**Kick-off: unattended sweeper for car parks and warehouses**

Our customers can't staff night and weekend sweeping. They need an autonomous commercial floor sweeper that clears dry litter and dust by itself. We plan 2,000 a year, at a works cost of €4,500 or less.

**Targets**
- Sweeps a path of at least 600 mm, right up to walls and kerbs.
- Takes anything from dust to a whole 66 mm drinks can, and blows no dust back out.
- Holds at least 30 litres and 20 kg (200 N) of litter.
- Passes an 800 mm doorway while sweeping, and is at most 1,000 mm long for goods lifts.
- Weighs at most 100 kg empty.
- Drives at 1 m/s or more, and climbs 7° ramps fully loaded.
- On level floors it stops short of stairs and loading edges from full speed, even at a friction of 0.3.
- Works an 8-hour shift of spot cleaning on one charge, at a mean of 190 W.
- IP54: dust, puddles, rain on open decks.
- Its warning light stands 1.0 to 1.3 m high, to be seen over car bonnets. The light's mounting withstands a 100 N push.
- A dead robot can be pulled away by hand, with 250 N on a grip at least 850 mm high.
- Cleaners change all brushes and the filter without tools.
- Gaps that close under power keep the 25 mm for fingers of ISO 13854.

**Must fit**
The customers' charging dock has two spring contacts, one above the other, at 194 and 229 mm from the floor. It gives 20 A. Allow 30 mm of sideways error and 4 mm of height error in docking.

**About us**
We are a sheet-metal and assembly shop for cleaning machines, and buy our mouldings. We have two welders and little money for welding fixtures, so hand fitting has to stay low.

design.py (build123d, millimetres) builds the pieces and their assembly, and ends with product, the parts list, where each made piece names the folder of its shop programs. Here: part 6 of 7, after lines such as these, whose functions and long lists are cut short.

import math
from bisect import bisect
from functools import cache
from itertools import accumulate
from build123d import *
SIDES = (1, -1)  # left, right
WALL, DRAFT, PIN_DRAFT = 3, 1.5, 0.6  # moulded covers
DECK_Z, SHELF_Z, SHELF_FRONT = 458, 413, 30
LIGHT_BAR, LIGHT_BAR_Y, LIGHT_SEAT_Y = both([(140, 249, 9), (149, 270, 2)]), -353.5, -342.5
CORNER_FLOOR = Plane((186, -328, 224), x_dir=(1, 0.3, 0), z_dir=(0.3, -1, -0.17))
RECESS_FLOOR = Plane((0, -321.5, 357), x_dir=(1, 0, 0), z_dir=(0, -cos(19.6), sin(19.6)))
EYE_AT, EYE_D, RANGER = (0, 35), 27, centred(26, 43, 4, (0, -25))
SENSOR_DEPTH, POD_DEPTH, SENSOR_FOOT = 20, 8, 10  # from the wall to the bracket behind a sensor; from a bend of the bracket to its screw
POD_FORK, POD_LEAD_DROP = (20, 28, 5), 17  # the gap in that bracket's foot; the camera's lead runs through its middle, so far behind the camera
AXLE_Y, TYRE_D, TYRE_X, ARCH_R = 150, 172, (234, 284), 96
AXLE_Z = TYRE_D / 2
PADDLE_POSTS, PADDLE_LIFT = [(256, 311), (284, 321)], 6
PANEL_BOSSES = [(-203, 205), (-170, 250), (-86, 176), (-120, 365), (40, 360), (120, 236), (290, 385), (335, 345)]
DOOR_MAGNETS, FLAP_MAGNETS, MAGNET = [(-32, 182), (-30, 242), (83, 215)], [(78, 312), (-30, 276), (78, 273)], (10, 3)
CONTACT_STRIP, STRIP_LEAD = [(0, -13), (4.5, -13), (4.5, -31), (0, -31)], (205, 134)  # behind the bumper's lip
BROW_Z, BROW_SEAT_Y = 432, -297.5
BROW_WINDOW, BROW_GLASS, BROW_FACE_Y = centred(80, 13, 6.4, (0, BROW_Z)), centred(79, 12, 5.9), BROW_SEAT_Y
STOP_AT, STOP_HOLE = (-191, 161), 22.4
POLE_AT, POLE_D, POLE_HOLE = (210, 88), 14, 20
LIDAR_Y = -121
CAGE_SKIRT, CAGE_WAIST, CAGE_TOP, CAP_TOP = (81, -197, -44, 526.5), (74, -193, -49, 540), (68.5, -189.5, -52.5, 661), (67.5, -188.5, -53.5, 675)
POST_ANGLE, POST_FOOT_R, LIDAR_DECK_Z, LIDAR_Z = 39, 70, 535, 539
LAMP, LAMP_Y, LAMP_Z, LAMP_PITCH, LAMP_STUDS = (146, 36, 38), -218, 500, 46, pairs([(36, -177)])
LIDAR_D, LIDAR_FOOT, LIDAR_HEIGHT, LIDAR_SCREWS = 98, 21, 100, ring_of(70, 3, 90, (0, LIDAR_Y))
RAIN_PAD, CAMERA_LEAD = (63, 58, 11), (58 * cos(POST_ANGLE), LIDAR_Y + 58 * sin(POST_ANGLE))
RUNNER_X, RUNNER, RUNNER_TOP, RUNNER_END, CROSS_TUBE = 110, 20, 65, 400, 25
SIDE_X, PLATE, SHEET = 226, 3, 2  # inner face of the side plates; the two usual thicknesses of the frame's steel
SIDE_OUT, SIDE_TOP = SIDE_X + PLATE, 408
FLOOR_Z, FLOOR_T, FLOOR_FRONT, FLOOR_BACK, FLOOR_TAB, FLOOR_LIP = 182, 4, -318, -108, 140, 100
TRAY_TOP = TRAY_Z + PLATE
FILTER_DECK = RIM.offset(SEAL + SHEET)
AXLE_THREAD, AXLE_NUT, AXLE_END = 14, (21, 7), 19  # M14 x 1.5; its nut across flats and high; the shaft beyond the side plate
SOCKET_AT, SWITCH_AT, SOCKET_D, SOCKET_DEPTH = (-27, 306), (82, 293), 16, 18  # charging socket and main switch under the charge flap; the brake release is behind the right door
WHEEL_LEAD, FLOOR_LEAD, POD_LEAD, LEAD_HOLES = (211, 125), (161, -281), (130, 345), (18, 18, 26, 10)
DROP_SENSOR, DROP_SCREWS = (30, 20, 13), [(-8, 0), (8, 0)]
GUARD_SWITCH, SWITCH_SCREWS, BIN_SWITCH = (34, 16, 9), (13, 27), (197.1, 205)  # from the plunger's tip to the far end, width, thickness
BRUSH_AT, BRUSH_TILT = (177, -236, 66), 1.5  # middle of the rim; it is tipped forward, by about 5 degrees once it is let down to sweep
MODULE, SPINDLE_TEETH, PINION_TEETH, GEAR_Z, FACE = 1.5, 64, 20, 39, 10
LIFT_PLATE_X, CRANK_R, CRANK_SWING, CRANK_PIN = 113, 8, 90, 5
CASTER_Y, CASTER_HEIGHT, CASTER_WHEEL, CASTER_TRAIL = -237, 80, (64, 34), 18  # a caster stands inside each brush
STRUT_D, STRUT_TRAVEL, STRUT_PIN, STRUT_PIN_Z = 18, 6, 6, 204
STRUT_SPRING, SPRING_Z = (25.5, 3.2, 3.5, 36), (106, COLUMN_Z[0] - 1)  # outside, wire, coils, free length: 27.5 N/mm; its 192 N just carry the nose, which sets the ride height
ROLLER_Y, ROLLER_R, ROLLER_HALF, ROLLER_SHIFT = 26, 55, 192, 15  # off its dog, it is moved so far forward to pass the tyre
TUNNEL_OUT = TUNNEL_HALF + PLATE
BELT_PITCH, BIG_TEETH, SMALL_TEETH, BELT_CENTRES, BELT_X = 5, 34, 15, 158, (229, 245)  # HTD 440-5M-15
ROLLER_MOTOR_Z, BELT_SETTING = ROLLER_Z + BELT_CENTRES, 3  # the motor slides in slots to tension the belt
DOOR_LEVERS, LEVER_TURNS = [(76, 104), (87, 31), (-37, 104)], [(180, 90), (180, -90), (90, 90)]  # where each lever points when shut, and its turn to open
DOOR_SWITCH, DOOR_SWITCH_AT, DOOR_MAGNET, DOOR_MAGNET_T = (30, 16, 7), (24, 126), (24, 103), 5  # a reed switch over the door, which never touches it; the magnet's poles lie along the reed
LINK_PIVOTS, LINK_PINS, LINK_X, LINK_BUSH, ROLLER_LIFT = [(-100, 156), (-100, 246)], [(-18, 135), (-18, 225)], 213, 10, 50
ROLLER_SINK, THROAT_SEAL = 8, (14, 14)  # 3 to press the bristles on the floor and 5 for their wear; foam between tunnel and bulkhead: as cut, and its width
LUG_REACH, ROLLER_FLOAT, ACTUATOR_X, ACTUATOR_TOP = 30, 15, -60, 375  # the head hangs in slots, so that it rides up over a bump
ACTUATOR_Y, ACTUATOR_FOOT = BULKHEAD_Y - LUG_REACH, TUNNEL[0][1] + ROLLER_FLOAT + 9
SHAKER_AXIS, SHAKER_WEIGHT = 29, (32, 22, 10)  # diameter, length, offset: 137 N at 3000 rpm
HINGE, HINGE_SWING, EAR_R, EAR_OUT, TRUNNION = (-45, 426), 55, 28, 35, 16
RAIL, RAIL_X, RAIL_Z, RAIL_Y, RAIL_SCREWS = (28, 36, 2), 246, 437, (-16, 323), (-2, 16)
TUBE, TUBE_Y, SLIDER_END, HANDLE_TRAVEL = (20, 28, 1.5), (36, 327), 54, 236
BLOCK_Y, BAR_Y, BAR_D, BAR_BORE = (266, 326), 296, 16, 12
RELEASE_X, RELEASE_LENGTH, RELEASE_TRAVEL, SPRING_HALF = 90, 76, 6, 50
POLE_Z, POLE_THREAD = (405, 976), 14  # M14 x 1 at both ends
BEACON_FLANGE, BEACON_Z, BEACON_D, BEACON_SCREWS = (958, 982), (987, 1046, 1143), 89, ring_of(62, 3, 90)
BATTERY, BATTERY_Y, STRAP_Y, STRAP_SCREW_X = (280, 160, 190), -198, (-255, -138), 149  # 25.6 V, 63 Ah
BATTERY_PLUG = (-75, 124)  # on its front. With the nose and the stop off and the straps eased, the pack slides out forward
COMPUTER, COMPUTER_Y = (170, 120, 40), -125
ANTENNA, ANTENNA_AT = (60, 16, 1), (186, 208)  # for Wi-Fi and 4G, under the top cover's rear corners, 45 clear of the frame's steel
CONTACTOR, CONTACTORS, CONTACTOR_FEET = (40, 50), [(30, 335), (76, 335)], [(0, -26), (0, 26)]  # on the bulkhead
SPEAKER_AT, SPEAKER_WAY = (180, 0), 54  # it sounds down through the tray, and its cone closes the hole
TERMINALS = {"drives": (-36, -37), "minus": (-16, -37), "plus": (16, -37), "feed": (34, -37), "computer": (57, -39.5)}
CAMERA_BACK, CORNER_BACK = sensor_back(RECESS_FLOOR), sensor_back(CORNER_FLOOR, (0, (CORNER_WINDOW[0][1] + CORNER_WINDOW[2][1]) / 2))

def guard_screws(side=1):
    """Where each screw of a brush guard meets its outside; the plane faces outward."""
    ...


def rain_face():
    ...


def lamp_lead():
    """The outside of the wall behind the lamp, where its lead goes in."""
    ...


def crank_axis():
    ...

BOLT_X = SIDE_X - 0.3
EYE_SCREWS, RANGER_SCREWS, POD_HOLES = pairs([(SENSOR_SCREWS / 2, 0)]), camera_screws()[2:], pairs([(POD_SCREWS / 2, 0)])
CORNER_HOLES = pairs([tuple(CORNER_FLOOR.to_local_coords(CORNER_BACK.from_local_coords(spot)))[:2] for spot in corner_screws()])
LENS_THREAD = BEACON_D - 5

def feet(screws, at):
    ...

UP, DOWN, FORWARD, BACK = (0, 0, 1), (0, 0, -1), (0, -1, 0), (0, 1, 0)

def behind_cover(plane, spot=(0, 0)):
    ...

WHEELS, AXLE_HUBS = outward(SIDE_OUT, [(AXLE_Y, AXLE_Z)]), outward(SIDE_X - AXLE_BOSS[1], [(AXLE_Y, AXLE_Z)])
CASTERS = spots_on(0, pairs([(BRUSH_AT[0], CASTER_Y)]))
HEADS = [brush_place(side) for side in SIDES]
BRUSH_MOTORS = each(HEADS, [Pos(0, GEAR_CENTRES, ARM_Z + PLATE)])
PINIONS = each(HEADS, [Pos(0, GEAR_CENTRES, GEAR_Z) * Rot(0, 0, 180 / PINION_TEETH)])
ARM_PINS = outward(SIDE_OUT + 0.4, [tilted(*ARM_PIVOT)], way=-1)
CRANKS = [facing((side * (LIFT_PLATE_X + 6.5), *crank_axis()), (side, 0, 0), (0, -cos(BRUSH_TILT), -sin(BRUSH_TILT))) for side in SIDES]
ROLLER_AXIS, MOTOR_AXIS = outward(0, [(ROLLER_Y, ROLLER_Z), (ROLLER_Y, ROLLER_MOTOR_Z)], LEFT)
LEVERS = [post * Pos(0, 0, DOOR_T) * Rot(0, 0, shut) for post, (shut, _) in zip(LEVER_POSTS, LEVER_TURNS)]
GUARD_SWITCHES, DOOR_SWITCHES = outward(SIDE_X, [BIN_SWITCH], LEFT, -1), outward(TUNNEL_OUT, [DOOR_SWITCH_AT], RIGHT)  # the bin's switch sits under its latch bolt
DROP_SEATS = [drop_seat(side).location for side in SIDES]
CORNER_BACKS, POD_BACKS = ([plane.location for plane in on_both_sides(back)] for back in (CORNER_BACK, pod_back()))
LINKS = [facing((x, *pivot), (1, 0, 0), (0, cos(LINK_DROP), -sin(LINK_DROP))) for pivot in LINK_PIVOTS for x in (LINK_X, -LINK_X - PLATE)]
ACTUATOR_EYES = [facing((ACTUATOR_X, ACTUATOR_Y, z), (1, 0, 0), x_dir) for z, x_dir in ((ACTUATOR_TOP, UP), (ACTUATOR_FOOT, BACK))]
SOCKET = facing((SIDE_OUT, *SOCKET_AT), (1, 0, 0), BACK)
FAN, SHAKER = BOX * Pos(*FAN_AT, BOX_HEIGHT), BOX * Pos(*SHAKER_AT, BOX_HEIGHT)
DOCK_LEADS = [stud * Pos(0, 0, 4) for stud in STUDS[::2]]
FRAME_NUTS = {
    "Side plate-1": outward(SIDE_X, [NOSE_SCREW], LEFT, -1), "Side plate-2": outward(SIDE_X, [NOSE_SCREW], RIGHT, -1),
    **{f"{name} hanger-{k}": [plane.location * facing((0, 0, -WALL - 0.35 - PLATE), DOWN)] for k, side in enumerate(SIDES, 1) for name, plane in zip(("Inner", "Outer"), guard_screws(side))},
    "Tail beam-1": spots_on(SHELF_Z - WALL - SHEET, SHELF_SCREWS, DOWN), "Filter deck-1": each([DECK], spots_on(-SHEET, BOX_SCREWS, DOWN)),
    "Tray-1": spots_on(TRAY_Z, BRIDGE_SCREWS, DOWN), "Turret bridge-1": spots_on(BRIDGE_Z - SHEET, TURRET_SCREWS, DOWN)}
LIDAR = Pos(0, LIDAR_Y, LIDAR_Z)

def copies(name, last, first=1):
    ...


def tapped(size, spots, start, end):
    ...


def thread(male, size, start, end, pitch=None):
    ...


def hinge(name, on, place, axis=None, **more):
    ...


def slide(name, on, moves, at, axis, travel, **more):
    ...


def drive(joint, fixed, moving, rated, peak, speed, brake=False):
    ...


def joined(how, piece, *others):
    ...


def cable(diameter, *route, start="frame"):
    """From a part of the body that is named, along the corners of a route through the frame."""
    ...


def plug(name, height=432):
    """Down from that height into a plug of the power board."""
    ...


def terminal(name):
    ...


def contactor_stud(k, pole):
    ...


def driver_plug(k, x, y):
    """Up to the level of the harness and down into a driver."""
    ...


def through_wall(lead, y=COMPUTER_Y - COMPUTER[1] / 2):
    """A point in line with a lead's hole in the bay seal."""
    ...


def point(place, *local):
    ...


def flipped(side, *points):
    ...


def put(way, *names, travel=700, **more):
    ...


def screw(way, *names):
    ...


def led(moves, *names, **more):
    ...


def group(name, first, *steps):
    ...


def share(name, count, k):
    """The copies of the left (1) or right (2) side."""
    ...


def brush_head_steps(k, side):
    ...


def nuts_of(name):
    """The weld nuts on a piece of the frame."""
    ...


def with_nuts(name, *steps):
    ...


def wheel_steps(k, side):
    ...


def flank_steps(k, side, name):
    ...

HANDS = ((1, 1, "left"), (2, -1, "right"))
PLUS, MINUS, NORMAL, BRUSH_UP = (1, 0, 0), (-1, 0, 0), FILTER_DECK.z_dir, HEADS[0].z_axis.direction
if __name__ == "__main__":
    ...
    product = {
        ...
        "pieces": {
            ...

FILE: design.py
            "Right guard": {"folder": "right_guard", "material": "PC-ABS", "finish": "#44464e plastic"},
            "Left pod": {"folder": "left_pod", "material": "PC-ABS", "finish": "#26272b plastic"},
            "Right pod": {"folder": "right_pod", "material": "PC-ABS", "finish": "#26272b plastic"},
            "Light bar": {"folder": "light_bar", "material": "PC", "finish": "#dff3ff plastic"},
            "Left shoulder light": {"folder": "left_shoulder_light", "material": "PC", "finish": "#dff3ff plastic"},
            "Right shoulder light": {"folder": "right_shoulder_light", "material": "PC", "finish": "#dff3ff plastic"},
            "Bumper": {"folder": "bumper", "material": "rubber EPDM", "finish": "#262626 rubber"},
            "Nose seal": {"bought": "self-adhesive EPDM foam tape 3 x 1", "finish": "black foam", "material": "foam", "grams": 1},
            "Contact strip": {"bought": "pressure-sensitive contact strip 18 x 4.5, self-adhesive, 5 V, with an end resistor", "finish": "black rubber", "material": "rubber EPDM", "grams": 70},
            "Dock contact": {"folder": "dock_contact", "material": "brass C260", "finish": "nickel"},
            "Contact stud": {"bought": "brass weld stud M4 x 12", "finish": "nickel", "material": "brass", "grams": 1.3, "threads": [thread(True, 4, (0, 0, 0), (0, 0, -12))]},
            "Contact washer": {"bought": "ISO7089 M4"},
            "Contact nut": {"bought": "ISO4032 M4", "finish": "brass"},
            "Ring terminal": {"bought": "crimp ring terminal M4 for 4 mm2", "finish": "tin", "material": "copper", "grams": 2},
            "Light bar LED": {"bought": "LED module 12 V 5 W", "finish": "white plastic", "material": "FR4", "grams": 25},
            "Nose camera": {"bought": "wide-angle colour camera, USB, 5 V 1 W", "grams": 30, "finish": "#17181b plastic", "material": "PC", "threads": tapped(3, EYE_SCREWS, -SENSOR_DEPTH, 6 - SENSOR_DEPTH)},
            "Nose ranger": {"bought": "solid-state depth sensor, USB, 5 V 2 W", "grams": 45, "finish": "#17181b plastic", "material": "PC", "threads": tapped(3, RANGER_SCREWS, -SENSOR_DEPTH, 6 - SENSOR_DEPTH)},
            "Corner sensor": {"bought": "solid-state depth sensor, wide, USB, 5 V 2 W", "grams": 60, "finish": "#17181b plastic", "material": "PC", "threads": tapped(3, CORNER_HOLES, -SENSOR_DEPTH, 6 - SENSOR_DEPTH)},
            "Brow camera": {"bought": "stereo depth camera, USB, 5 V 2 W", "grams": 70, "finish": "#17181b plastic", "material": "PC"},
            "Camera seal": {"folder": "camera_seal", "material": "foam", "finish": "black foam"},
            "Ranger seal": {"folder": "ranger_seal", "material": "foam", "finish": "black foam"},
            "Corner seal": {"folder": "corner_seal", "material": "foam", "finish": "black foam"},
            "Brow seal": {"folder": "brow_seal", "material": "foam", "finish": "black foam"},
            "Pod camera": {"bought": "stereo depth camera, slim, USB, 5 V 2 W", "grams": 45, "finish": "#17181b plastic", "material": "PC", "threads": tapped(3, POD_HOLES, -POD_DEPTH, 6 - POD_DEPTH)},
            "Camera bracket": {"folder": "camera_bracket", "material": "galvanised steel DX51D", "finish": "zinc steel"},
            "Corner bracket": {"folder": "corner_bracket", "material": "galvanised steel DX51D", "finish": "zinc steel"},
            "Pod bracket": {"folder": "pod_bracket", "material": "galvanised steel DX51D", "finish": "zinc steel"},
            "Sensor screw": {"bought": "ISO7380 M3x6"},
            "Bracket screw": {"bought": "TAPPING 4.2x13"},
            "Brow screw": {"bought": "TAPPING 4.2x13"},
            "Pod camera screw": {"bought": "ISO7380 M3x6"},
            "Pod bracket screw": {"bought": "TAPPING 4.2x13"},
            "Nose boss screw": {"bought": "ISO7380 M5x30", "finish": "blackened steel"},
            "Nose screw": {"bought": "ISO7380 M4x10", "finish": "blackened steel"},
            "Panel insert": {"bought": "knurled brass insert M4 x 8.2, set in hot", "finish": "brass", "material": "brass", "grams": 1, "threads": tapped(4, [(0, 0)], 0, 8.2)},
            "Panel screw": {"bought": "ISO7380 M4x10"},
            "Pod screw": {"bought": "TAPPING 4.8x16"},
            "Tail screw": {"bought": "TAPPING 4.2x16"},
            "Shelf screw": {"bought": "ISO7380 M4x10", "finish": "blackened steel"},
            "Guard screw": {"bought": "ISO7380 M4x10"},
            "Magnet": {"bought": "MAGNET 10x3"},
            "Screen": {"bought": "touch screen 10.1 inch in a bezel, IP65 from the front, 12 V 6 W", "finish": "#111214 plastic", "material": "glass", "grams": 620},
            "Screen seal": {"folder": "screen_seal", "material": "foam", "finish": "black foam"},
            "Screen insert": {"bought": "INSERT M3x6"},
            "Screen screw": {"bought": "ISO7380 M3x8", "finish": "blackened steel"},
            "Vent patch": {"bought": "self-adhesive acoustic vent 16 mm, water-repellent polyester mesh", "finish": "#111214 plastic", "material": "PET", "grams": 0.1},
            "Pole grommet": {"bought": "grommet for a 20 mm hole, bore 14", "grams": 1, "finish": "black rubber", "material": "rubber EPDM"},
            "Stop button": {"bought": "emergency stop button 22 mm, two normally closed contacts, 24 V 3 A", "finish": "#d8232a plastic", "material": "PA6", "grams": 50, "threads": [thread(True, 22, (0, 0, 0), (0, 0, -34), 1)]},
            "Button nut": {"bought": "panel nut M22 x 1", "finish": "#1d1d1f plastic", "material": "PA6", "grams": 2, "threads": [thread(False, 22, (0, 0, 0), (0, 0, 5), 1)]},
            "Turret base": {"folder": "turret_base", "material": "PC-ABS", "finish": "#44464e plastic"},
            "Turret screw": {"bought": "ISO7380 M4x30", "finish": "blackened steel"},
            "Turret washer": {"bought": "sealing washer 4 x 8 x 1, nylon", "finish": "#1d1d1f plastic", "material": "PA6", "grams": 0.05},
            "Turret grommet": {"bought": "membrane grommet for a 10 mm hole, IP67", "grams": 0.5, "finish": "black rubber", "material": "rubber EPDM"},
            "Chimney seal": {"folder": "chimney_seal", "material": "foam", "finish": "black foam"},
            "Lidar seal": {"folder": "lidar_seal", "material": "foam", "finish": "black foam"},
            "Lidar deck": {"folder": "lidar_deck", "material": "mild steel S235", "finish": "#232325 paint"},
            "Lidar grommet": {"bought": "grommet for a 10 mm hole", "grams": 0.3, "finish": "black rubber", "material": "rubber EPDM"},
            "Turret sleeve": {"bought": "flanged compression sleeve for M4, 6 x 12", "finish": "zinc steel", "material": "steel", "grams": 1.6},
            "Lidar deck screw": {"bought": "ISO7380 M4x16"},
            "Lidar cage": {"folder": "lidar_cage", "material": "aluminium A380", "finish": "#3a3c42 paint"},
            "Cage screw": {"bought": "ISO7380 M3x10"},
            "Lidar foot": {"bought": "3D lidar, 360 degrees, 32 beams, Ethernet, 12 V 10 W", "finish": "#55575d paint", "material": "aluminium", "grams": 450, "threads": tapped(4, feet(LIDAR_SCREWS, (0, LIDAR_Y)), 0, 8)},
            "Lidar window": {"bought": "3D lidar, 360 degrees, 32 beams, Ethernet, 12 V 10 W", "finish": "#0e0e10 plastic", "material": "PC", "grams": 350},
            "Lidar screw": {"bought": "ISO7380 M4x10"},
            "Lamp case": {"bought": "floor warning projector, three LEDs, 24 V 9 W", "finish": "#202124 paint", "material": "aluminium", "grams": 260, "threads": [thread(False, 4, (x, LIDAR_DECK_Z - LAMP_Z, LAMP_Y - y), (x, LIDAR_DECK_Z - LAMP_Z - 8, LAMP_Y - y)) for x, y in LAMP_STUDS]},
            "Lamp lens": {"bought": "floor warning projector, three LEDs, 24 V 9 W", "finish": "#8b8d92 plastic", "material": "PC", "grams": 6},
            "Lamp screw": {"bought": "ISO7380 M4x10"},
            "Rain pad": {"bought": "capacitive rain sensor 5 V 0.1 W", "finish": "#111214 plastic", "material": "glass", "grams": 12},
            "Turret cap": {"folder": "turret_cap", "material": "PC-ABS", "finish": "#44464e plastic"},
            "Cap screw": {"bought": "TAPPING 4.2x13"},
            "Ceiling camera": {"bought": "fisheye camera, USB, 5 V 1 W", "grams": 25, "finish": "#17181b plastic", "material": "PC"},
            "Pole": {"folder": "pole", "material": "alloy steel 42CrMo4", "finish": "#303136 paint", "threads": [thread(True, POLE_THREAD, (0, 0, z), (0, 0, z + way * 20), 1) for z, way in ((0, 1), (POLE_Z[1] - POLE_Z[0], -1))]},
            "Pole foot": {"folder": "pole_foot", "material": "PC-ABS", "finish": "#44464e plastic"},
            "Beacon flange": {"folder": "beacon_flange", "material": "aluminium 6061-T6", "finish": "#202124 paint", "threads": [thread(False, POLE_THREAD, (0, 0, BEACON_FLANGE[0]), (0, 0, BEACON_FLANGE[1]), 1)]},
            "Beacon base": {"bought": "LED warning beacon 90 mm, 24 V 4 W", "finish": "#35363c plastic", "material": "ABS", "grams": 190, "threads": [*tapped(4, BEACON_SCREWS, BEACON_FLANGE[1], BEACON_FLANGE[1] + 10), thread(True, LENS_THREAD, (0, 0, BEACON_Z[1]), (0, 0, BEACON_Z[1] + 8), 2)]},
            "Beacon lens": {"bought": "LED warning beacon 90 mm, 24 V 4 W", "finish": "#b4b6b6 plastic", "material": "PC", "grams": 110, "threads": [thread(False, LENS_THREAD, (0, 0, BEACON_Z[1]), (0, 0, BEACON_Z[1] + 10), 2)]},
            "Beacon screw": {"bought": "ISO7380 M4x12"},
            "Handle ear": {"folder": "handle_ear", "material": "aluminium A380", "finish": "#303136 paint"},
            "Ear washer": {"bought": "ISO7089 M8"},
            "Ear bolt": {"bought": "ISO7380 M8x16"},
            "Handle knuckle": {"folder": "handle_knuckle", "material": "aluminium A380", "finish": "#202124 paint"},
            "Hinge bush": {"bought": "flanged plain bearing 16 x 18 x 12, glass-filled", "finish": "#1d1d1f plastic", "material": "PA6-GF30", "grams": 1.5},
            "Friction washer": {"bought": "friction washer 16 x 23 x 1, phenolic", "finish": "#6b4a2b plastic", "material": "bakelite", "grams": 0.4},
            "Disc spring": {"bought": "disc spring DIN 2093 20 x 8.2 x 1, 1.55 free, 1400 N", "material": "spring steel", "grams": 2, "finish": "blackened steel"},
            "Hinge screw": {"bought": "ISO7380 M8x16"},
            "Left rail": {"folder": "left_rail", "material": "aluminium 6063-T6", "finish": "#1a1a1c paint"},
            "Right rail": {"folder": "right_rail", "material": "aluminium 6063-T6", "finish": "#1a1a1c paint"},
            "Rail screw": {"bought": "ISO7380 M4x10", "finish": "blackened steel"},
            "Handle block": {"folder": "handle_block", "material": "PA6-GF30", "finish": "#26272b plastic"},
            "Stop washer": {"bought": "ISO7089 M4", "finish": "blackened steel"},
            "Stop pin": {"bought": "round-head grooved pin ISO 8746 4 x 8", "material": "steel", "grams": 1.2, "finish": "blackened steel"},
            "Cross bar": {"folder": "cross_bar", "material": "aluminium 6063-T6", "finish": "#1a1a1c paint"},
            "Latch rod": {"folder": "latch_rod", "material": "free-cutting steel 11SMnPb30", "finish": "zinc steel"},
            "Latch spring": {"folder": "latch_spring", "material": "stainless steel 304", "finish": "steel"},
            "Handle release": {"folder": "handle_release", "material": "PA6", "finish": "#7fb52f plastic"},
            "Release pin": {"bought": "ISO2338 4x22"},
            "Handle tube": {"folder": "handle_tube", "material": "aluminium 6063-T6", "finish": "black anodised aluminium"},
            "Tube slider": {"folder": "tube_slider", "material": "PA6", "finish": "#1d1d1f plastic"},
            "Handle grip": {"folder": "handle_grip", "material": "PA6-GF30", "finish": "#1d1d1f plastic"},
        },
        "bodies": {
            "frame": [],
            "roller head": [*copies("Slotted lug", 2), "Drive side-1", "Idler side-1", "Tunnel-1", "Tunnel back-1", "Litter hood-1", *copies("Hood cheek", 2), "Litter flap-1", *copies("Front skirt", 2), *copies("Front clamp", 3), *copies("Front clamp screw", 6),
                            *copies("Cheek skirt", 2), *copies("Cheek washer", 4), *copies("Cheek screw", 4), "Drive skirt-1", "Door skirt-1", *copies("Side clamp", 4), *copies("Side clamp screw", 8),
                            "Rear skirt-1", "Skirt strip-1", *copies("Skirt nut", 3), *copies("Skirt screw", 3), *copies("Link bush", 8, 5), *copies("Link washer", 8, 5), *copies("Link nut", 8, 5), *copies("Link screw", 8, 5), "Roller housing-1", *copies("Roller housing screw", 4), "Roller outer ring-1", "Roller clip-1", "Belt-1", "Roller motor-1", *copies("Roller motor screw", 4), "Belt guard-1", *copies("Belt guard screw", 3), "Roller door-1", "Idler stub-1", "Idler screw-1", "Idler inner ring-1", *copies("Lever post", 3), *copies("Lever nut", 3), "Door switch-1", *copies("Door switch screw", 2), "Door magnet-1"],
            **{f"door lever {k}": [f"Door lever-{k}"] for k in (1, 2, 3)},
            "left wheel": [*copies("Hub outer ring", 2), "Hub rotor-1", "Hub cap-1", *copies("Hub cap screw", 6), "Tyre-1"],
            "right wheel": [*copies("Hub outer ring", 4, 3), "Hub rotor-2", "Hub cap-2", *copies("Hub cap screw", 12, 7), "Tyre-2"],
            **{f"{hand} strut": [f"Caster strut-{k}", f"Strut pin-{k}", f"Caster stem-{k}"] for k, _, hand in HANDS},
            "left caster": ["Caster fork-1"],
            "right caster": ["Caster fork-2"],
            "left caster wheel": ["Caster wheel-1"],
            "right caster wheel": ["Caster wheel-2"],
            "left brush": [*copies("Side brush", 2), *copies("Brush stud", 6), *copies("Brush magnet", 6), "Brush drum-1", *copies("Drum screw", 3), "Brush spindle-1", *copies("Brush inner ring", 2), "Spindle clip-1"],
            "right brush": [*copies("Side brush", 4, 3), *copies("Brush stud", 12, 7), *copies("Brush magnet", 12, 7), "Brush drum-2", *copies("Drum screw", 6, 4), "Brush spindle-2", *copies("Brush inner ring", 4, 3), "Spindle clip-2"],
            "left brush arm": [*copies("Brush outer ring", 2), "Brush housing-1", "Brush arm-1", *copies("Housing screw", 4), "Arm sleeve-1", *copies("Arm bush", 2), "Brush motor-1", *copies("Brush motor screw", 4),
                               *copies("Housing dowel", 2), "Gear case-1", "Gear lid-1", "Gear seal-1", *copies("Gear case screw", 2), "Gear lid screw-1"],
            "right brush arm": [*copies("Brush outer ring", 4, 3), "Brush housing-2", "Brush arm-2", *copies("Housing screw", 8, 5), "Arm sleeve-2", *copies("Arm bush", 4, 3), "Brush motor-2", *copies("Brush motor screw", 8, 5),
                                *copies("Housing dowel", 4, 3), "Gear case-2", "Gear lid-2", "Gear seal-2", *copies("Gear case screw", 4, 3), "Gear lid screw-2"],
            "left pinion": ["Brush motor shaft-1", "Brush pinion-1", "Pinion set screw-1"],
            "right pinion": ["Brush motor shaft-2", "Brush pinion-2", "Pinion set screw-2"],
            "left crank": ["Lift motor shaft-1", "Lift crank-1", "Crank pin-1", "Crank set screw-1"],
            "right crank": ["Lift motor shaft-2", "Lift crank-2", "Crank pin-2", "Crank set screw-2"],
            "upper links": ["Link-3", "Link-4", "Torsion tube-1"],
            "left lower link": ["Link-1"],
            "right lower link": ["Link-2"],
            "actuator": ["Actuator case-1"],
            "actuator rod": ["Actuator rod-1"],
            "actuator bolt": ["Actuator bolt-2", "Actuator nut-2"],  # its lock nut leaves it free to turn
            "roller": ["Roller inner ring-1", "Roller shaft-1", "Dog pin-1", "Roller-1", "Roller liner-1", "Roller pulley-1", "Pulley dog screw-1", "Idler outer ring-1"],
            "roller drive": ["Motor pulley-1", "Pulley set screw-1", "Roller motor shaft-1"],
            "impeller": ["Fan impeller-1"],
            "shaker weight": ["Shaker weight-1"],
            "bin": ["Bin-1", "Left bin grip-1", "Right bin grip-1"],
            "latch": ["Latch bolt-1", "Latch paddle-1", *copies("Paddle screw", 2)],
            "left door": ["Left door-1", *copies("Magnet", 3)],
            "charge flap": ["Charge flap-1", *copies("Magnet", 6, 4)],
            "right door": ["Right door-1", *copies("Magnet", 9, 7), *copies("Magnet", 12, 10)],
            "handle": [*copies("Handle knuckle", 2), *copies("Hinge bush", 2), "Left rail-1", "Right rail-1", *copies("Rail screw", 4), *copies("Handle block", 2), *copies("Stop washer", 2), *copies("Stop pin", 2), "Cross bar-1", "Latch spring-1"],
            "left release": ["Latch rod-1", "Handle release-1", "Release pin-1"],
            "right release": ["Latch rod-2", "Handle release-2", "Release pin-2"],
            "handle grip": [*copies("Handle tube", 2), *copies("Tube slider", 2), "Handle grip-1"],
        },
        "joins": [
            *(join for k, _, hand in HANDS for join in [
                *joined("weld", f"Side plate-{k}", "Floor-1", "Bulkhead-1", "Filter deck-1", "Cross tube-1", "Tail beam-1", f"Outer hanger-{k}", *share("Tray tab", 2, k), *share("Link nut", 2, k), *share("Ear nut", 2, k)),
                *joined("weld", "Floor-1", f"Lift plate-{k}", f"Inner hanger-{k}", f"Column-{k}", f"Column box-{k}", f"Crash stay-{k}"), *joined("weld", "Crash tube-1", f"Crash stay-{k}", f"Crash nut-{k}"),
                *joined("weld", f"Column box-{k}", f"Column-{k}", f"Side plate-{k}"), *joined("press", f"Column-{k}", *share("Column bush", 2, k)), [f"Strut pin-{k}", f"Caster strut-{k}", "press"],
                *joined("weld", f"Hood cheek-{k}", "Litter hood-1", "Tunnel-1"), [f"Corner seal-{k}", f"Corner sensor-{k}", "glue"],
                *joined("press", f"{hand.capitalize()} panel-1", *share("Panel insert", len(PANEL_BOSSES), k)),  # they are melted in
                *joined("weld", f"Dock contact-{k}", *share("Contact stud", 2, k)), [f"Battery pad-{k}", f"Battery strap-{k}", "glue"],
                [f"Runner-{k}", "Cross tube-1", "weld"], [f"Lug-{k}", "Bulkhead-1", "weld"], [f"Slotted lug-{k}", "Tunnel-1", "weld"], [f"Link-{k + 2}", "Torsion tube-1", "weld"],
                [f"Arm sleeve-{k}", f"Brush arm-{k}", "weld"], [f"Crank pin-{k}", f"Lift crank-{k}", "press"], *joined("press", f"Arm sleeve-{k}", *share("Arm bush", 2, k)),
                *joined("press", f"Brush spindle-{k}", *share("Brush inner ring", 2, k)), *joined("press", f"Brush housing-{k}", *share("Brush outer ring", 2, k), *share("Housing dowel", 2, k)),
                [f"Spindle clip-{k}", f"Brush spindle-{k}", "snap"], [f"Gear seal-{k}", f"Gear lid-{k}", "glue"], *joined("glue", f"Brush drum-{k}", *share("Brush magnet", 6, k)),
                [f"Hinge bush-{k}", f"Handle knuckle-{k}", "press"], [f"Release pin-{k}", f"Latch rod-{k}", "press"], [f"Stop pin-{k}", f"{hand.capitalize()} rail-1", "press"], ["Cross bar-1", f"Handle block-{k}", "glue"],
                *joined("glue", f"Handle tube-{k}", f"Tube slider-{k}", "Handle grip-1"),
                [f"Shoulder LED-{k}", "Tray-1", "glue"]]),
            *([f"Brush stud-{k}", f"Brush magnet-{k}", "magnet"] for k in range(1, 13)),
            *joined("weld", "Bulkhead-1", "Filter deck-1", "Cross tube-1", "Pole stay-1"), ["Pole stay-1", "Side plate-1", "weld"], ["Drop bracket-1", "Floor-1", "weld"], ["Pole socket-1", "Tray-1", "weld"],
            *(join for name in FRAME_NUTS for join in joined("weld", name, *nuts_of(name))),
            *joined("weld", "Tunnel-1", "Drive side-1", "Idler side-1", "Tunnel back-1", "Litter hood-1"), *joined("weld", "Tunnel back-1", "Drive side-1", "Idler side-1", *copies("Skirt nut", 3)),
            *joined("weld", "Drive side-1", *share("Link nut", 2, 3)), *joined("weld", "Idler side-1", *share("Link nut", 2, 4), *copies("Lever nut", 3)),
            *joined("weld", "Bin-1", "Left bin grip-1", "Right bin grip-1"),  # on a hot plate
            *joined("press", "Roller shaft-1", "Dog pin-1", "Roller inner ring-1"), ["Roller outer ring-1", "Roller housing-1", "press"], ["Roller clip-1", "Roller housing-1", "snap"], ["Idler outer ring-1", "Roller liner-1", "press"],
            *joined("glue", "Filter deck-1", "Deck seal-1", "Box seal-1"), *joined("glue", "Bulkhead-1", "Inlet seal-1", "Throat seal-1"), ["Filter seal-1", "Filter box-1", "glue"],
            *joined("press", "Filter box-1", *copies("Box insert", 4)), *joined("press", "Top cover-1", *copies("Screen insert", 4)),  # they are melted in
            *joined("glue", "Tray-1", "Speaker-1", "Bay seal-1"), ["Fan duct-1", "Tail beam-1", "glue"], ["Door magnet-1", "Roller door-1", "glue"], ["Socket cap-1", "Charge socket-1", "press"],
            ["Camera seal-1", "Nose camera-1", "glue"], ["Ranger seal-1", "Nose ranger-1", "glue"], ["Brow seal-1", "Brow camera-1", "glue"], ["Lidar seal-1", "Lidar deck-1", "glue"],
            # Lights, rain pad, ceiling camera and speaker sit on double-sided foam tape and can be prised off; the tape is left out
            *joined("glue", "Nose-1", "Bumper-1", "Contact strip-1", "Light bar-1", "Nose seal-1"), ["Light bar LED-1", "Light bar-1", "glue"],
            *joined("glue", "Top cover-1", "Left shoulder light-1", "Right shoulder light-1", "Screen seal-1", "Pole foot-1", *copies("Vent patch", 3), *copies("Antenna", 2)),
            ["Chimney seal-1", "Lidar deck-1", "glue"], ["Rain pad-1", "Turret base-1", "glue"], ["Ceiling camera-1", "Turret cap-1", "glue"],
            *joined("glue", "Left door-1", *share("Magnet", 3, 1)), *joined("glue", "Charge flap-1", *share("Magnet", 3, 2)), *joined("glue", "Right door-1", *share("Magnet", 6, 2))],

        "joints": [
            *(joint for k, side, hand in HANDS for joint in [
                hinge(f"{hand} wheel", "frame", WHEELS[k - 1], PLUS),
                slide(f"{hand} strut", "frame", f"{hand} strut", point(CASTERS[k - 1], 0, 0, STRUT_PIN_Z), UP, STRUT_TRAVEL),
                hinge(f"{hand} caster", f"{hand} strut", CASTERS[k - 1]),
                hinge(f"{hand} caster wheel", f"{hand} caster", CASTERS[k - 1] * Pos(0, CASTER_TRAIL, CASTER_WHEEL[0] / 2), PLUS),
                hinge(f"{hand} brush lift", "frame", CRANKS[k - 1], MINUS, moves=f"{hand} crank", range=[-CRANK_SWING, CRANK_SWING]),
                hinge(f"{hand} brush arm", "frame", ARM_PINS[k - 1], MINUS, range=[-5.3, 5.3]),
                hinge(f"{hand} brush", f"{hand} brush arm", HEADS[k - 1]),
                hinge(f"{hand} pinion", f"{hand} brush arm", PINIONS[k - 1]),
                hinge(f"{hand} lower link", "frame", LINKS[k - 1], PLUS)]),
            hinge("upper links", "frame", LINKS[2], PLUS),
            hinge("actuator", "frame", ACTUATOR_EYES[0]),
            slide("roller lift", "actuator", "actuator rod", ACTUATOR_EYES[1].position, UP, ROLLER_LIFT, range=[-ROLLER_SINK, ROLLER_LIFT]),
            hinge("actuator bolt", "actuator rod", ACTUATOR_EYES[1]),
            slide("roller float", "actuator bolt", "roller head", ACTUATOR_EYES[1].position, UP, ROLLER_FLOAT),
            hinge("roller", "roller head", ROLLER_AXIS),
            hinge("roller drive", "roller head", MOTOR_AXIS),
            *(hinge(f"door lever {k}", "roller head", lever, range=sorted((0, turn)), holds_by=[f"Door lever-{k}", f"Lever post-{k}"]) for k, (lever, (_, turn)) in enumerate(zip(LEVERS, LEVER_TURNS), 1)),
            hinge("fan", "frame", FAN, moves="impeller"),
            hinge("shaker", "frame", SHAKER * Pos(0, 0, SHAKER_AXIS), PLUS, moves="shaker weight"),
            slide("latch", "frame", "latch", (BOLT_X, *PADDLE_POSTS[0]), UP, PADDLE_LIFT, holds_by="hand"),
            slide("bin", "frame", "bin", (0, RUNNER_END, RUNNER_TOP), BACK, 300, comes_out=True, after={"latch": PADDLE_LIFT}),
            *(slide(door, "frame", door, (side * SIDE_OUT, *spots[0]), (side, 0, 0), 60, loose=True)  # held by their magnets
              for door, side, spots in (("left door", 1, DOOR_MAGNETS), ("charge flap", 1, FLAP_MAGNETS), ("right door", -1, DOOR_MAGNETS))),
            hinge("handle", "frame", Pos(0, *HINGE), PLUS, range=[0, HINGE_SWING], holds_by=["Friction washer-1", "Handle knuckle-1"]),
            *(slide(f"{hand} release", "handle", f"{hand} release", (side * RELEASE_X, BAR_Y, RAIL_Z), (-side, 0, 0), RELEASE_TRAVEL) for _, side, hand in HANDS),
            slide("handle pull", "handle", "handle grip", (RAIL_X, BAR_Y, RAIL_Z), BACK, HANDLE_TRAVEL, after={"left release": RELEASE_TRAVEL, "right release": RELEASE_TRAVEL}, holds_by=["Latch rod-1", "Handle tube-1"])],
        "stops": [
            {"joint": "latch", "at": 0, "between": ["Latch paddle-1", "Side plate-1"]}, {"joint": "latch", "at": PADDLE_LIFT, "between": ["Latch paddle-1", "Side plate-1"]},
            {"joint": "bin", "at": 0, "between": ["Bin-1", "Inlet seal-1"]},
            *({"joint": f"{hand} strut", "at": at, "between": [f"Strut pin-{k}", f"Column-{k}"]} for k, _, hand in HANDS for at in (0, STRUT_TRAVEL)),
            *({"joint": "roller float", "at": at, "between": ["Slotted lug-1", "Actuator bolt-2"]} for at in (0, ROLLER_FLOAT)),
            {"joint": "handle", "at": 0, "between": ["Handle knuckle-1", "Handle ear-1"]}, {"joint": "handle", "at": HINGE_SWING, "between": ["Handle knuckle-1", "Handle ear-1"]},
            {"joint": "handle pull", "at": 0, "between": ["Handle grip-1", "Handle block-1"]}, {"joint": "handle pull", "at": HANDLE_TRAVEL, "between": ["Tube slider-1", "Stop pin-1"]},
            *({"joint": f"{hand} release", "at": at, "between": [f"Release pin-{k}", "Cross bar-1"]} for k, _, hand in HANDS for at in (0, RELEASE_TRAVEL))],
        "loops": [
            *({"between": [f"{hand} lower link", "roller head"], "at": [side * LINK_X, *LINK_PINS[0]], "axis": list(PLUS)} for _, side, hand in HANDS),
            {"between": ["upper links", "roller head"], "at": [LINK_X, *LINK_PINS[1]], "axis": list(PLUS)}],
        "couples": [
            *({"follows": f"{hand} pinion", "drive": f"{hand} brush", "ratio": -SPINDLE_TEETH / PINION_TEETH, "between": [f"Brush pinion-{k}", f"Brush spindle-{k}"]} for k, _, hand in HANDS),
            {"follows": "roller drive", "drive": "roller", "between": ["Motor pulley-1", "Roller pulley-1"], "belt": "Belt-1"}],
        "followers": [*({"joint": f"{hand} brush arm", "between": [f"Brush arm-{k}", f"Crank pin-{k}"], "toward": -1} for k, _, hand in HANDS),
                      {"joint": "roller float", "between": ["Slotted lug-1", "Actuator bolt-2"], "toward": -1}],
        "rolls": {"along": list(FORWARD), "wheels": [[f"{hand} {wheel}", f"{tyre}-{k}"] for k, _, hand in HANDS for wheel, tyre in (("wheel", "Tyre"), ("caster wheel", "Caster wheel"))]},
        "springs": [{"copy": "Latch spring-1", "from": ["right release", [-SPRING_HALF, BAR_Y, RAIL_Z]], "to": ["left release", [SPRING_HALF, BAR_Y, RAIL_Z]]},
                    *({"copy": f"Strut spring-{k}", "from": [f"{hand} strut", [side * BRUSH_AT[0], CASTER_Y, SPRING_Z[0]]], "to": ["frame", [side * BRUSH_AT[0], CASTER_Y, SPRING_Z[1]]]} for k, side, hand in HANDS)],
        "drives": [
            *(each_drive for k, _, hand in HANDS for each_drive in [
                drive(f"{hand} wheel", f"Hub stator-{k}", f"Hub rotor-{k}", 10, 30, 800, True),
                drive(f"{hand} brush", f"Brush motor-{k}", f"Brush motor shaft-{k}", 2.6, 6, 700),
                drive(f"{hand} brush lift", f"Lift motor-{k}", f"Lift motor shaft-{k}", 3, 5, 30, True)]),
            drive("roller", "Roller motor-1", "Roller motor shaft-1", 2.4, 5, 4600),
            drive("roller lift", "Actuator case-1", "Actuator rod-1", 300, 450, 10, True),
            drive("fan", "Fan housing-1", "Fan impeller-1", 0.1, 0.2, 42000),
            drive("shaker", "Shaker motor-1", "Shaker weight-1", 0.03, 0.08, 18000)],
        # Rails. The battery feeds the power board at 25.6 V through its 60 A fuse, on 10 mm2 cables and M5 studs; the stud beside plus feeds the contactors.
        #   The pack reports its charge, current and temperature on CAN; its lead ends the bus, behind the roller driver.
        #   24 V held, 7.5 A fuse: the main switch turns on the converters, beacon, warning lamp, brake output and stop loop.
        #   Stop loop, 0.3 A: bin switch, door switch and brake release in series; then each contact of the stop button feeds one contactor's coil through a switch of the
        #     controller, which the bumper's contact strip also turns off. The controller precharges the drives, and reads their voltage and both mirror contacts before each start.
        #   Backing off: with the strip still pressed, the controller can lift its cut-off through a capacitor, for 3 s at most; it then opens the brakes and reverses at 0.1 m/s.
        #     The stop button and the switches are never bridged. Within 0.3 m of anything that lidar or depth sensors see, the robot creeps at 0.1 m/s and stops in 5 mm.
        #   24 V drives, 35 A and 75 A peak, through both contactors in series; each driver has an XT60 plug:
        #     wheel driver (left of the tray, 30 A fuse; its supply current is limited to 45 A for 2 s): both hub motors with their encoders;
        #     brush driver (right front, 10 A fuse): both side brush gearmotors with their Hall sensors;
        #     roller driver (right rear, 20 A fuse): roller motor and fan;
        #     three H-bridges on the board, 2 A each: left and right lift motor with their absolute encoders, roller actuator with its potentiometer; a low-side switch: shaker; each has a fuse.
        #   Brakes, 1 A: they close without power. The controller opens them while the drives are live; when the contactors drop, their mirror contacts switch the brakes' current off, without the controller.
        #     The release behind the right door opens the brakes straight from the battery or a charger, past main switch and stop button, and breaks the stop loop;
        #     the robot shuts down at 5 % of charge, which is kept for this.
        #   12 V, two converters of 5 A: 3.7 A for the computer and the cameras and depth sensors on its USB; 2.4 A for screen, lidar, lights and the 5 V rail.
        #   5 V and 3.3 V, 1 A: controller, CAN, drop sensors, rain pad, encoders, contact strip, speaker.
        #   Charge, 20 A, 25 A fuse: dock contacts and socket reach the battery through ideal diodes (1.5 W each), so that they are dead until a charger feeds them.
        "cables": [
            *(cable(6, (BATTERY_PLUG[0] + x, BATTERY_Y - BATTERY[1] / 2 - 14, z), (BATTERY_PLUG[0] + x, -314, z), (-147, -306, z), (-147, -92, z), (x, -70, z + 22), (x, -32, z + 36), (x, -32, 406), terminal(pole))
              for x, z, pole in ((-4, FLOOR_Z + FLOOR_T + BATTERY_PLUG[1] + 4, "minus"), (6, FLOOR_Z + FLOOR_T + BATTERY_PLUG[1] - 4, "plus"))),
            cable(3, (BATTERY_PLUG[0] - 15, BATTERY_Y - BATTERY[1] / 2 - 14, FLOOR_Z + FLOOR_T + BATTERY_PLUG[1] - 6), (BATTERY_PLUG[0] - 15, -306, 304), (-146, -299, 297), (-146, -92, 297), (-199, -59, 335), (-199, -59, 442), *driver_plug(2, -12, -30)),
            cable(6, terminal("feed"), (15, -32, 406), (15, -32, 345), (86, -10, 335), contactor_stud(1, 1)), cable(5, contactor_stud(1, -1), contactor_stud(0, 1)),
            cable(6, contactor_stud(0, -1), (20, 10, 335), (-15, -26, 345), (-15, -26, 406), terminal("drives")),
            *(cable(3, (x, 80, z + CONTACTOR[0] / 2), (x, 80, 372), (100, 72 - 4 * k, 372), (132, 72 - 4 * k, 372), (132, 72 - 4 * k, 438), *plug("contactors", 438)) for k, (x, z) in enumerate(CONTACTORS)),
            cable(5, point(DOCK_LEADS[1], 18, 0, 3.2), (62, -338, 229), (94, -292, 262), through_wall("plus", -288), through_wall("plus", -30), (88, -10, 430), *plug("dock", 430)),
            cable(5, point(DOCK_LEADS[0], 18, 0, 3.2), (62, -334, 196), (72, -328, 232), (86, -292, 275), through_wall("minus", -288), through_wall("minus", -40), (80, -14, 430), *plug("dock", 430)),
            cable(3, (STRIP_LEAD[0], -372, STRIP_LEAD[1]), (STRIP_LEAD[0], -340, STRIP_LEAD[1]), (161, -285, 160), (161, -285, 215), (154, -274, 300), (148, -100, 362), (16, -22, 364), (16, -22, 426), *plug("bumper", 426)),
            cable(3, point(GUARD_SWITCHES[0], -GUARD_SWITCH[0], 0, 4.5), (219, 146, 200), (206.4, 126, 186), (206.4, 126, 255), (160, 128, 330), (160, 92, 330), (166, 86, 350), (166, 86, 428), *plug("bin switch", 428)),
            cable(3, (-TUNNEL_OUT - 4, DOOR_SWITCH_AT[0], DOOR_SWITCH_AT[1] + DOOR_SWITCH[1] / 2), (-208, 30, 200), (-212, 50, 310), (-132, 72, 340), (-132, 72, 428), *plug("door switch", 428), start="roller head"),
            cable(4, (-211, *SWITCH_AT), (-192, *SWITCH_AT), (-180, 70, 318), (-166, 72, 345), (-166, 72, 432), *plug("release", 432)),
            cable(3, *driver_plug(0, 26, -20)[::-1], (150, 40, 440), (110, 70, 438), *plug("brakes", 438)),  # the brake cores of both hub cables
            cable(6, point(SOCKET, 0, 18, -17), point(SOCKET, 0, 42, -17), (165, 10, 350), (150, 66, 350), (150, 66, 440), *plug("socket", 440)),
            cable(4, (211, *SWITCH_AT), (192, *SWITCH_AT), (180, 70, 318), (162, 68, 345), (162, 68, 420), (120, 122, 420), (30, 126, 426), *plug("switch", 426)),
            cable(5, (*STOP_AT, DECK_Z - 34), (*STOP_AT, 402), (-130, 130, 402), (-70, 125, 434), *plug("stop", 434)),
            cable(7, *driver_plug(0, -28, 0)[::-1], (130, 36, 441), *plug("wheel driver", 441)),
            cable(6, *driver_plug(1, 28, 0)[::-1], *plug("brush driver", 441)),
            cable(6, *driver_plug(2, 20, 0)[::-1], *plug("roller driver", 442)),
            cable(3, *driver_plug(0, -12, -20)[::-1], (150, 60, 442), *plug("can", 438)),
            cable(3, *driver_plug(0, -12, -40)[::-1], (120, -165, 447), (-120, -165, 447), *driver_plug(1, 12, -40)), cable(3, *driver_plug(1, 4, 30)[::-1], *driver_plug(2, 4, -30)),
            cable(6, (SIDE_X - AXLE_END, AXLE_Y, AXLE_Z), (189.5, AXLE_Y, AXLE_Z), (189.5, AXLE_Y, 135), (*WHEEL_LEAD, 175), (*WHEEL_LEAD, 255), (175, 132, 324), (175, 60, 324), (178, -50, 335), (178, -50, 442), *driver_plug(0, 12, 25)),
            cable(6, *flipped(-1, (SIDE_X - AXLE_END, AXLE_Y, AXLE_Z), (189.5, AXLE_Y, AXLE_Z), (189.5, AXLE_Y, 135), (*WHEEL_LEAD, 175), (*WHEEL_LEAD, 255), (175, 132, 324), (175, 60, 324), (140, -70, 368)), (158, -50, 362), (158, -50, 442), *driver_plug(0, -4, 25)),
            cable(5, point(BRUSH_MOTORS[0], 0, 0, 100), (177, -196, 300), (177, -98, 354), (-192, -65, 354), (-192, -65, 442), *driver_plug(1, -20, 25), start="left brush arm"),
            cable(5, point(BRUSH_MOTORS[1], 0, 0, 100), (-177, -196, 300), (-206, -65, 335), (-206, -65, 442), *driver_plug(1, -28, 10), start="right brush arm"),
            *(cable(3, *flipped(side, (LIFT_PLATE_X, crank_axis()[0] - 64, crank_axis()[1]), (157, -280, 162), (157, -280, 215), (150, -272, 300), (152, -100, 344), (138, 84, 352), (138, 84, 420)), *plug(f"{hand} lift", 438)) for _, side, hand in HANDS),
            *(cable(3, *flipped(side, point(DROP_SEATS[0], -8, -DROP_SENSOR[1] / 2, 6.5), (50, -282, 175), (130, -276, 173), (163.5, -278, 166), (163.5, -278, 215), (158, -272, 300), (160, -100, 340)), (146 + 3 * side, 84, 348), (146 + 3 * side, 84, 428), *plug("drop", 428)) for side in SIDES),
            cable(6, (72, ROLLER_Y, ROLLER_MOTOR_Z), (20, ROLLER_Y, ROLLER_MOTOR_Z + 25), (-20, 20, 320), (-144, 20, 345), (-144, 73, 360), (-144, 73, 442), *driver_plug(2, 4, 30), start="roller head"),
            cable(4, (ACTUATOR_X - 14, ACTUATOR_Y - 20, 350), (-110, ACTUATOR_Y - 20, 350), (-152, 88, 358), (-152, 88, 432), *plug("actuator"), start="actuator"),
            cable(5, point(FAN, 0, 0, 48), point(FAN, 0, 0, 75), (-100, 135, 415), (-188, 90, 438), *driver_plug(2, -20, 30)),
            cable(3, point(SHAKER, -36, 0, SHAKER_AXIS), point(SHAKER, -56, 0, SHAKER_AXIS), (-150, 200, 380), (-66, 128, 428), *plug("shaker", 428)),
            cable(4, (14, 150, DECK_Z - 12), (14, 150, 428), *plug("screen", 428)),  # both of its leads have slack to lift it out
            cable(4, (0, 170, DECK_Z - 12), (0, 170, 424), (0, 110, 434), (0, 0, 434), (0, -35, 412), (0, COMPUTER_Y + 60, 412)),
            cable(5, (TERMINALS["computer"][0], COMPUTER_Y + 60, 406), terminal("computer")),
            *(cable(2, *flipped(side, (*ANTENNA_AT, DECK_Z - WALL - ANTENNA[2]), (*ANTENNA_AT, 440), (130, 180, 440), (45, 125, 442), (45, 25, 442), (45, -5, 418), (45, COMPUTER_Y + 60, 418))) for side in SIDES),
            cable(6, point(LIDAR), (0, LIDAR_Y, TRAY_TOP + COMPUTER[2])), cable(3, point(LIDAR, 0, 7, 0), (0, LIDAR_Y + 7, 433), *plug("turret", 433)),  # the lidar's data and its 12 V
            cable(3, point(lamp_lead().location, 0, 0, 18), point(lamp_lead().location, 0, 0, -16), (20, -100, 490), (20, -95, 433), *plug("turret", 433)),
            cable(3, point(rain_face().location), point(rain_face().location, 0, -8, -20), (26, -90, 470), (26, -90, 433), *plug("turret", 433)),
            cable(3, (0, LIDAR_Y, CAP_TOP[3] - 22.5), (0, LIDAR_Y, 642), (*CAMERA_LEAD, 648), (*CAMERA_LEAD, 505), (16, -118, 485), (16, -118, TRAY_TOP + COMPUTER[2])),
            cable(4, (*POLE_AT, BEACON_Z[0]), (*POLE_AT, 320), (160, 82, 320), (160, 82, 434), *plug("beacon", 434)),
            cable(3, (SPEAKER_AT[0] - 22, 0, 412), (128, 10, 412), (125, 60, 424), *plug("speaker", 424)),
            cable(3, (-100, LIGHT_SEAT_Y + 3.6, 260), (-104, -292, 262), (-104, -290, 350), through_wall("lights", -288), through_wall("lights", -30), (-84, 0, 426), *plug("lights", 426)),
            *(cable(3, *flipped(side, (218, -167, 400), (220, -20, 400), (216, 62, 400), (170, 112, 402)), (80, 122, 424), *plug("shoulders", 424)) for side in SIDES),
            cable(4, point(behind_cover(RECESS_FLOOR, EYE_AT), 15, 0, -12), point(behind_cover(RECESS_FLOOR, EYE_AT), 34, 0, -12), through_wall("camera", -235), through_wall("camera")),
            cable(4, point(behind_cover(RECESS_FLOOR), -16, -25, -8), (-34, -312, 330), through_wall("ranger", -290), through_wall("ranger")),
            cable(4, (20, BROW_FACE_Y + 22, BROW_Z), (20, -258, BROW_Z), through_wall("brow", -230), through_wall("brow")),
            *(cable(4, *flipped(side, point(behind_cover(CORNER_FLOOR), -12, 9.5, -14), point(behind_cover(CORNER_FLOOR), -16, 26, -18), (130, -288, 300)), through_wall(hand, -290), through_wall(hand)) for _, side, hand in HANDS),
            *(cable(4, *flipped(side, point(POD_BACKS[0]), point(POD_BACKS[0], 0, 0, -POD_LEAD_DROP), point(POD_BACKS[0], 0, -24, -POD_LEAD_DROP), (236, 130, 347), (195, 130, 345), (150, 128, 415), (70, 112, 439), (70, 15, 434), (70, -30, 412), (70, COMPUTER_Y + 60, 412))) for side in SIDES)],
        "order": [
            *(with_nuts(f"Side plate-{k}", put((-side, 0, 0), *share("Ear nut", 2, k)), put((side, 0, 0), *share("Link nut", 2, k))) for k, side, _ in HANDS),
            *(with_nuts(name) for name in ("Tail beam-1", "Filter deck-1", *copies("Inner hanger", 2), *copies("Outer hanger", 2))),
            {"put": ["@side plate-1"]}, put(MINUS, "Floor-1", "Bulkhead-1"), put(MINUS, "@tail beam-1"), put(MINUS, "@filter deck-1"), put(MINUS, "@side plate-2"), put(DOWN, "Cross tube-1"), put(BACK, *copies("Runner", 2)),
            led([(-20, 0, 0), (0, 0, 300)], *copies("Tray tab", 2), "Pole stay-1"), led([(20, 0, 0), (0, 0, 300)], *copies("Tray tab", 4, 3)), led([(0, -20, 0), (0, 0, 300)], *copies("Lug", 2)),
            group("crash tube", "Crash tube-1", put(UP, *copies("Crash nut", 2))), *(led([(0, 0, 10), (-side * 20, 0, 0), (0, 0, 300)], f"Column box-{k}") for k, side, _ in HANDS),
            put(DOWN, *copies("Lift plate", 2), *copies("Column", 2), *copies("Crash stay", 2), "Drop bracket-1"), put(FORWARD, "@crash tube"), *(put(DOWN, f"@{name} hanger-{k}") for name in ("inner", "outer") for k in (1, 2)),
            put(DOWN, "Column bush-1", "Column bush-3"), put(UP, "Column bush-2", "Column bush-4"), led([(0, -40, 0), (0, 0, 300)], "Fan duct-1"), led([(0, 30, 0), (0, 0, 300)], *copies("Large trim", 5, 4)),
            put(BACK, "Deck seal-1"), put(BACK, "Inlet seal-1"), put(DOWN, "Throat seal-1"), led([NORMAL * 10, FILTER_DECK.y_dir * -62, (0, 0, 300)], "Box seal-1"),
            led([NORMAL * 10, (0, 30, 0), (0, 0, 300)], *copies("Deck grommet", 2)), put(UP, *copies("Floor grommet", 2)), put(PLUS, "Side grommet-1"), put(MINUS, "Side grommet-2"),
            led([(-20, 0, 0), (0, 0, -300)], "Guard switch-1"), screw(MINUS, *copies("Switch screw", 2)), led([(0, -20, 0), (0, 0, 300)], *copies("Contactor", 2)), screw(FORWARD, *copies("Contactor screw", 4)),
            group("roller shaft", "Roller shaft-1", put(BACK, "Dog pin-1")),
            group("roller bearing", "Roller housing-1", put(PLUS, "Roller inner ring-1", "Roller outer ring-1"), put(MINUS, "@roller shaft"), put(PLUS, "Roller clip-1")),
            group("roller", ["Roller-1", "Roller liner-1"], put(MINUS, "Idler inner ring-1", "Idler outer ring-1")),
            group("roller door", "Roller door-1", put(PLUS, "Idler stub-1"), screw(MINUS, "Idler screw-1"), put(MINUS, "Door magnet-1"),
                  put(PLUS, "Door skirt-1"), put(PLUS, *copies("Side clamp", 4, 3)), screw(MINUS, *copies("Side clamp screw", 8, 5))),
            group("upper links", "Link-4", put(PLUS, "Torsion tube-1"), put(PLUS, "Link-3"), put(PLUS, "Link bush-2"), put(MINUS, "Link bush-4"), put(MINUS, "Link bush-6", travel=30), put(PLUS, "Link bush-8", travel=30)),
            group("hood", "Litter hood-1", put(PLUS, "Hood cheek-1"), put(MINUS, "Hood cheek-2")), group("tunnel", "Tunnel-1", put(FORWARD, "@hood")), group("tunnel back", "Tunnel back-1", put(FORWARD, *copies("Skirt nut", 3))),
            group("idler side", "Idler side-1", put(PLUS, *share("Link nut", 2, 4), *copies("Lever nut", 3))), group("belt", "Belt-1", led([(0, 0, 20 - BELT_CENTRES), (60, 0, 0)], "Motor pulley-1")),
            group("roller head", "Drive side-1", put(MINUS, *share("Link nut", 2, 3)), put(MINUS, "@tunnel"), put(MINUS, "@tunnel back"), put(MINUS, "@idler side"), put(UP, *copies("Slotted lug", 2)),
                  put(DOWN, "Litter flap-1", *copies("Front skirt", 2)), put(DOWN, *copies("Front clamp", 3)), screw(FORWARD, *copies("Front clamp screw", 6)), put(BACK, "Rear skirt-1"), put(BACK, "Skirt strip-1"), screw(BACK, *copies("Skirt screw", 3)),
                  *(step for k, side, _ in HANDS for step in [put(FORWARD, f"Cheek skirt-{k}"), screw((side, 0, 0), *share("Cheek washer", 2, k)), screw((side, 0, 0), *share("Cheek screw", 2, k))]),
                  put(DOWN, "Drive skirt-1"), put(DOWN, *copies("Side clamp", 2)), screw(PLUS, *copies("Side clamp screw", 4)),
                  put(MINUS, "@roller bearing"), screw(PLUS, *copies("Roller housing screw", 4)), led([(-50, 0, 0), (0, 0, 200)], "Roller motor-1", "Roller motor shaft-1"), screw(PLUS, *copies("Roller motor screw", 4)),
                  put(PLUS, "Roller pulley-1"), put(PLUS, "@belt"), screw(BACK, "Pulley set screw-1", "Pulley dog screw-1"), put(PLUS, "Belt guard-1"), screw(PLUS, *copies("Belt guard screw", 3)),
                  *(put(MINUS, f"Lever post-{k}", f"Door lever-{k}") for k in (1, 2, 3)), put(MINUS, "Door switch-1"), screw(MINUS, *copies("Door switch screw", 2)), put(FORWARD, "@upper links"),
                  *(step for k, side, _ in HANDS for step in [put((side, 0, 0), f"Link bush-{2 * k + 3}"), put((side, 0, 0), f"Link-{k}"), put((side, 0, 0), f"Link bush-{2 * k - 1}"),
                                                              put((side, 0, 0), *share("Link washer", 2, k + 2)), screw((side, 0, 0), *share("Link screw", 2, k + 2))])),
            put(DOWN, "@roller head"),
            *(step for k, side, _ in HANDS for step in [screw((-side, 0, 0), *share("Link washer", 2, k)), screw((-side, 0, 0), *share("Link screw", 2, k))]),
            led([(0, -60, 0), (0, 0, 300)], "Actuator case-1", "Actuator rod-1"), screw(PLUS, *copies("Actuator bolt", 2)), screw(MINUS, *copies("Actuator nut", 2)),
            put(PLUS, "Charge socket-1", "Main switch-1"), screw(MINUS, *copies("Panel nut", 2)), put(MINUS, "Brake release-1"), screw(PLUS, "Panel nut-3"), screw(MINUS, "Socket elbow-1"), put(PLUS, "Socket cap-1"),
            *(step for k, side, hand in HANDS for step in [*wheel_steps(k, side), *brush_head_steps(k, side), *flank_steps(k, side, hand.capitalize())]),
            put(DOWN, *copies("Drop sensor", 2)), *(screw(seat.z_axis.direction, *share("Drop screw", 2, k)) for k, seat in enumerate(DROP_SEATS, 1)),
            put(PLUS, "Latch paddle-1"), led([(0, 0, 15), (-40, 0, 0), (0, 0, 250)], "Latch bolt-1"), screw(MINUS, *copies("Paddle screw", 2)),
            put(BACK, "Tail cover-1"), screw(FORWARD, *copies("Tail screw", 4)),
            group("filter box", "Filter box-1", put(-NORMAL, *copies("Box insert", 4), "Filter seal-1"), put(-NORMAL, *copies("Box mount", 4)),
                  put(NORMAL, "Fan housing-1", "Fan impeller-1"), put(NORMAL, "Shaker motor-1", "Shaker weight-1"), screw(NORMAL, *copies("Fan screw", 5))),
            led([NORMAL * 10, FILTER_DECK.y_dir * -62, (0, 0, 300)], "@filter box"), screw(NORMAL, *copies("Filter box screw", 4)),
            *(group(f"contact {k}", f"Dock contact-{k}", put(BACK, *share("Contact stud", 2, k))) for k in (1, 2)),
            group("nose sensors", "Camera bracket-1", put(CAMERA_BACK.z_dir, "Nose camera-1", "Nose ranger-1"), screw(-CAMERA_BACK.z_dir, *copies("Sensor screw", 4)), put(CAMERA_BACK.z_dir, "Camera seal-1", "Ranger seal-1")),
            *(group(f"corner {k}", f"Corner bracket-{k}", put(back.z_axis.direction, f"Corner sensor-{k}"), screw(-back.z_axis.direction, *share("Sensor screw", 2, k + 2)), put(back.z_axis.direction, f"Corner seal-{k}")) for k, back in enumerate(CORNER_BACKS, 1)),
            group("nose", "Nose-1", put(BACK, "Light bar-1"), put(BACK, "Light bar LED-1"), put(FORWARD, "@contact 1"), put(FORWARD, "@contact 2"), put(BACK, *copies("Contact washer", 4)), screw(BACK, *copies("Contact nut", 4)),
                  put(BACK, *copies("Ring terminal", 2)), screw(BACK, *copies("Contact nut", 6, 5)), put(BACK, "@nose sensors"), put(BACK, "@corner 1"), put(BACK, "@corner 2"), screw(BACK, *copies("Bracket screw", 6)),
                  put(FORWARD, "Contact strip-1"), put(FORWARD, "Bumper-1"), put(UP, "Nose seal-1")),

            *(step for k, side, hand in HANDS for step in [put(DOWN, f"{hand.capitalize()} guard-1"), *(screw(plane.z_dir, f"Guard screw-{2 * k - 1 + n}") for n, plane in enumerate(guard_screws(side)))]),
            *(group(f"strap {k}", f"Battery strap-{k}", put(DOWN, f"Battery pad-{k}")) for k in (1, 2)),
            put(UP, "@strap 1"), put(UP, "@strap 2"), screw(UP, *copies("Strap screw", 4)),
            with_nuts("Turret bridge-1"),
            with_nuts("Tray-1", put(UP, "Pole socket-1"), put(UP, *copies("Small trim", 2), *copies("Large trim", 3), "Bay seal-1"), put(UP, *copies("Board post", 6)), put(UP, "Power board-1"), screw(UP, *copies("Board screw", 6)),
                  put(UP, "Computer-1", *copies("Motor driver", 3), "Speaker-1", *copies("Shoulder LED", 2)), screw(UP, *copies("Case screw", 8)), put(UP, "@turret bridge-1"), screw(UP, *copies("Bridge screw", 4))),
            put(UP, "@tray-1"), screw(UP, *copies("Tray screw", 4)),
            group("brow camera", "Brow camera-1", put(FORWARD, "Brow seal-1")),
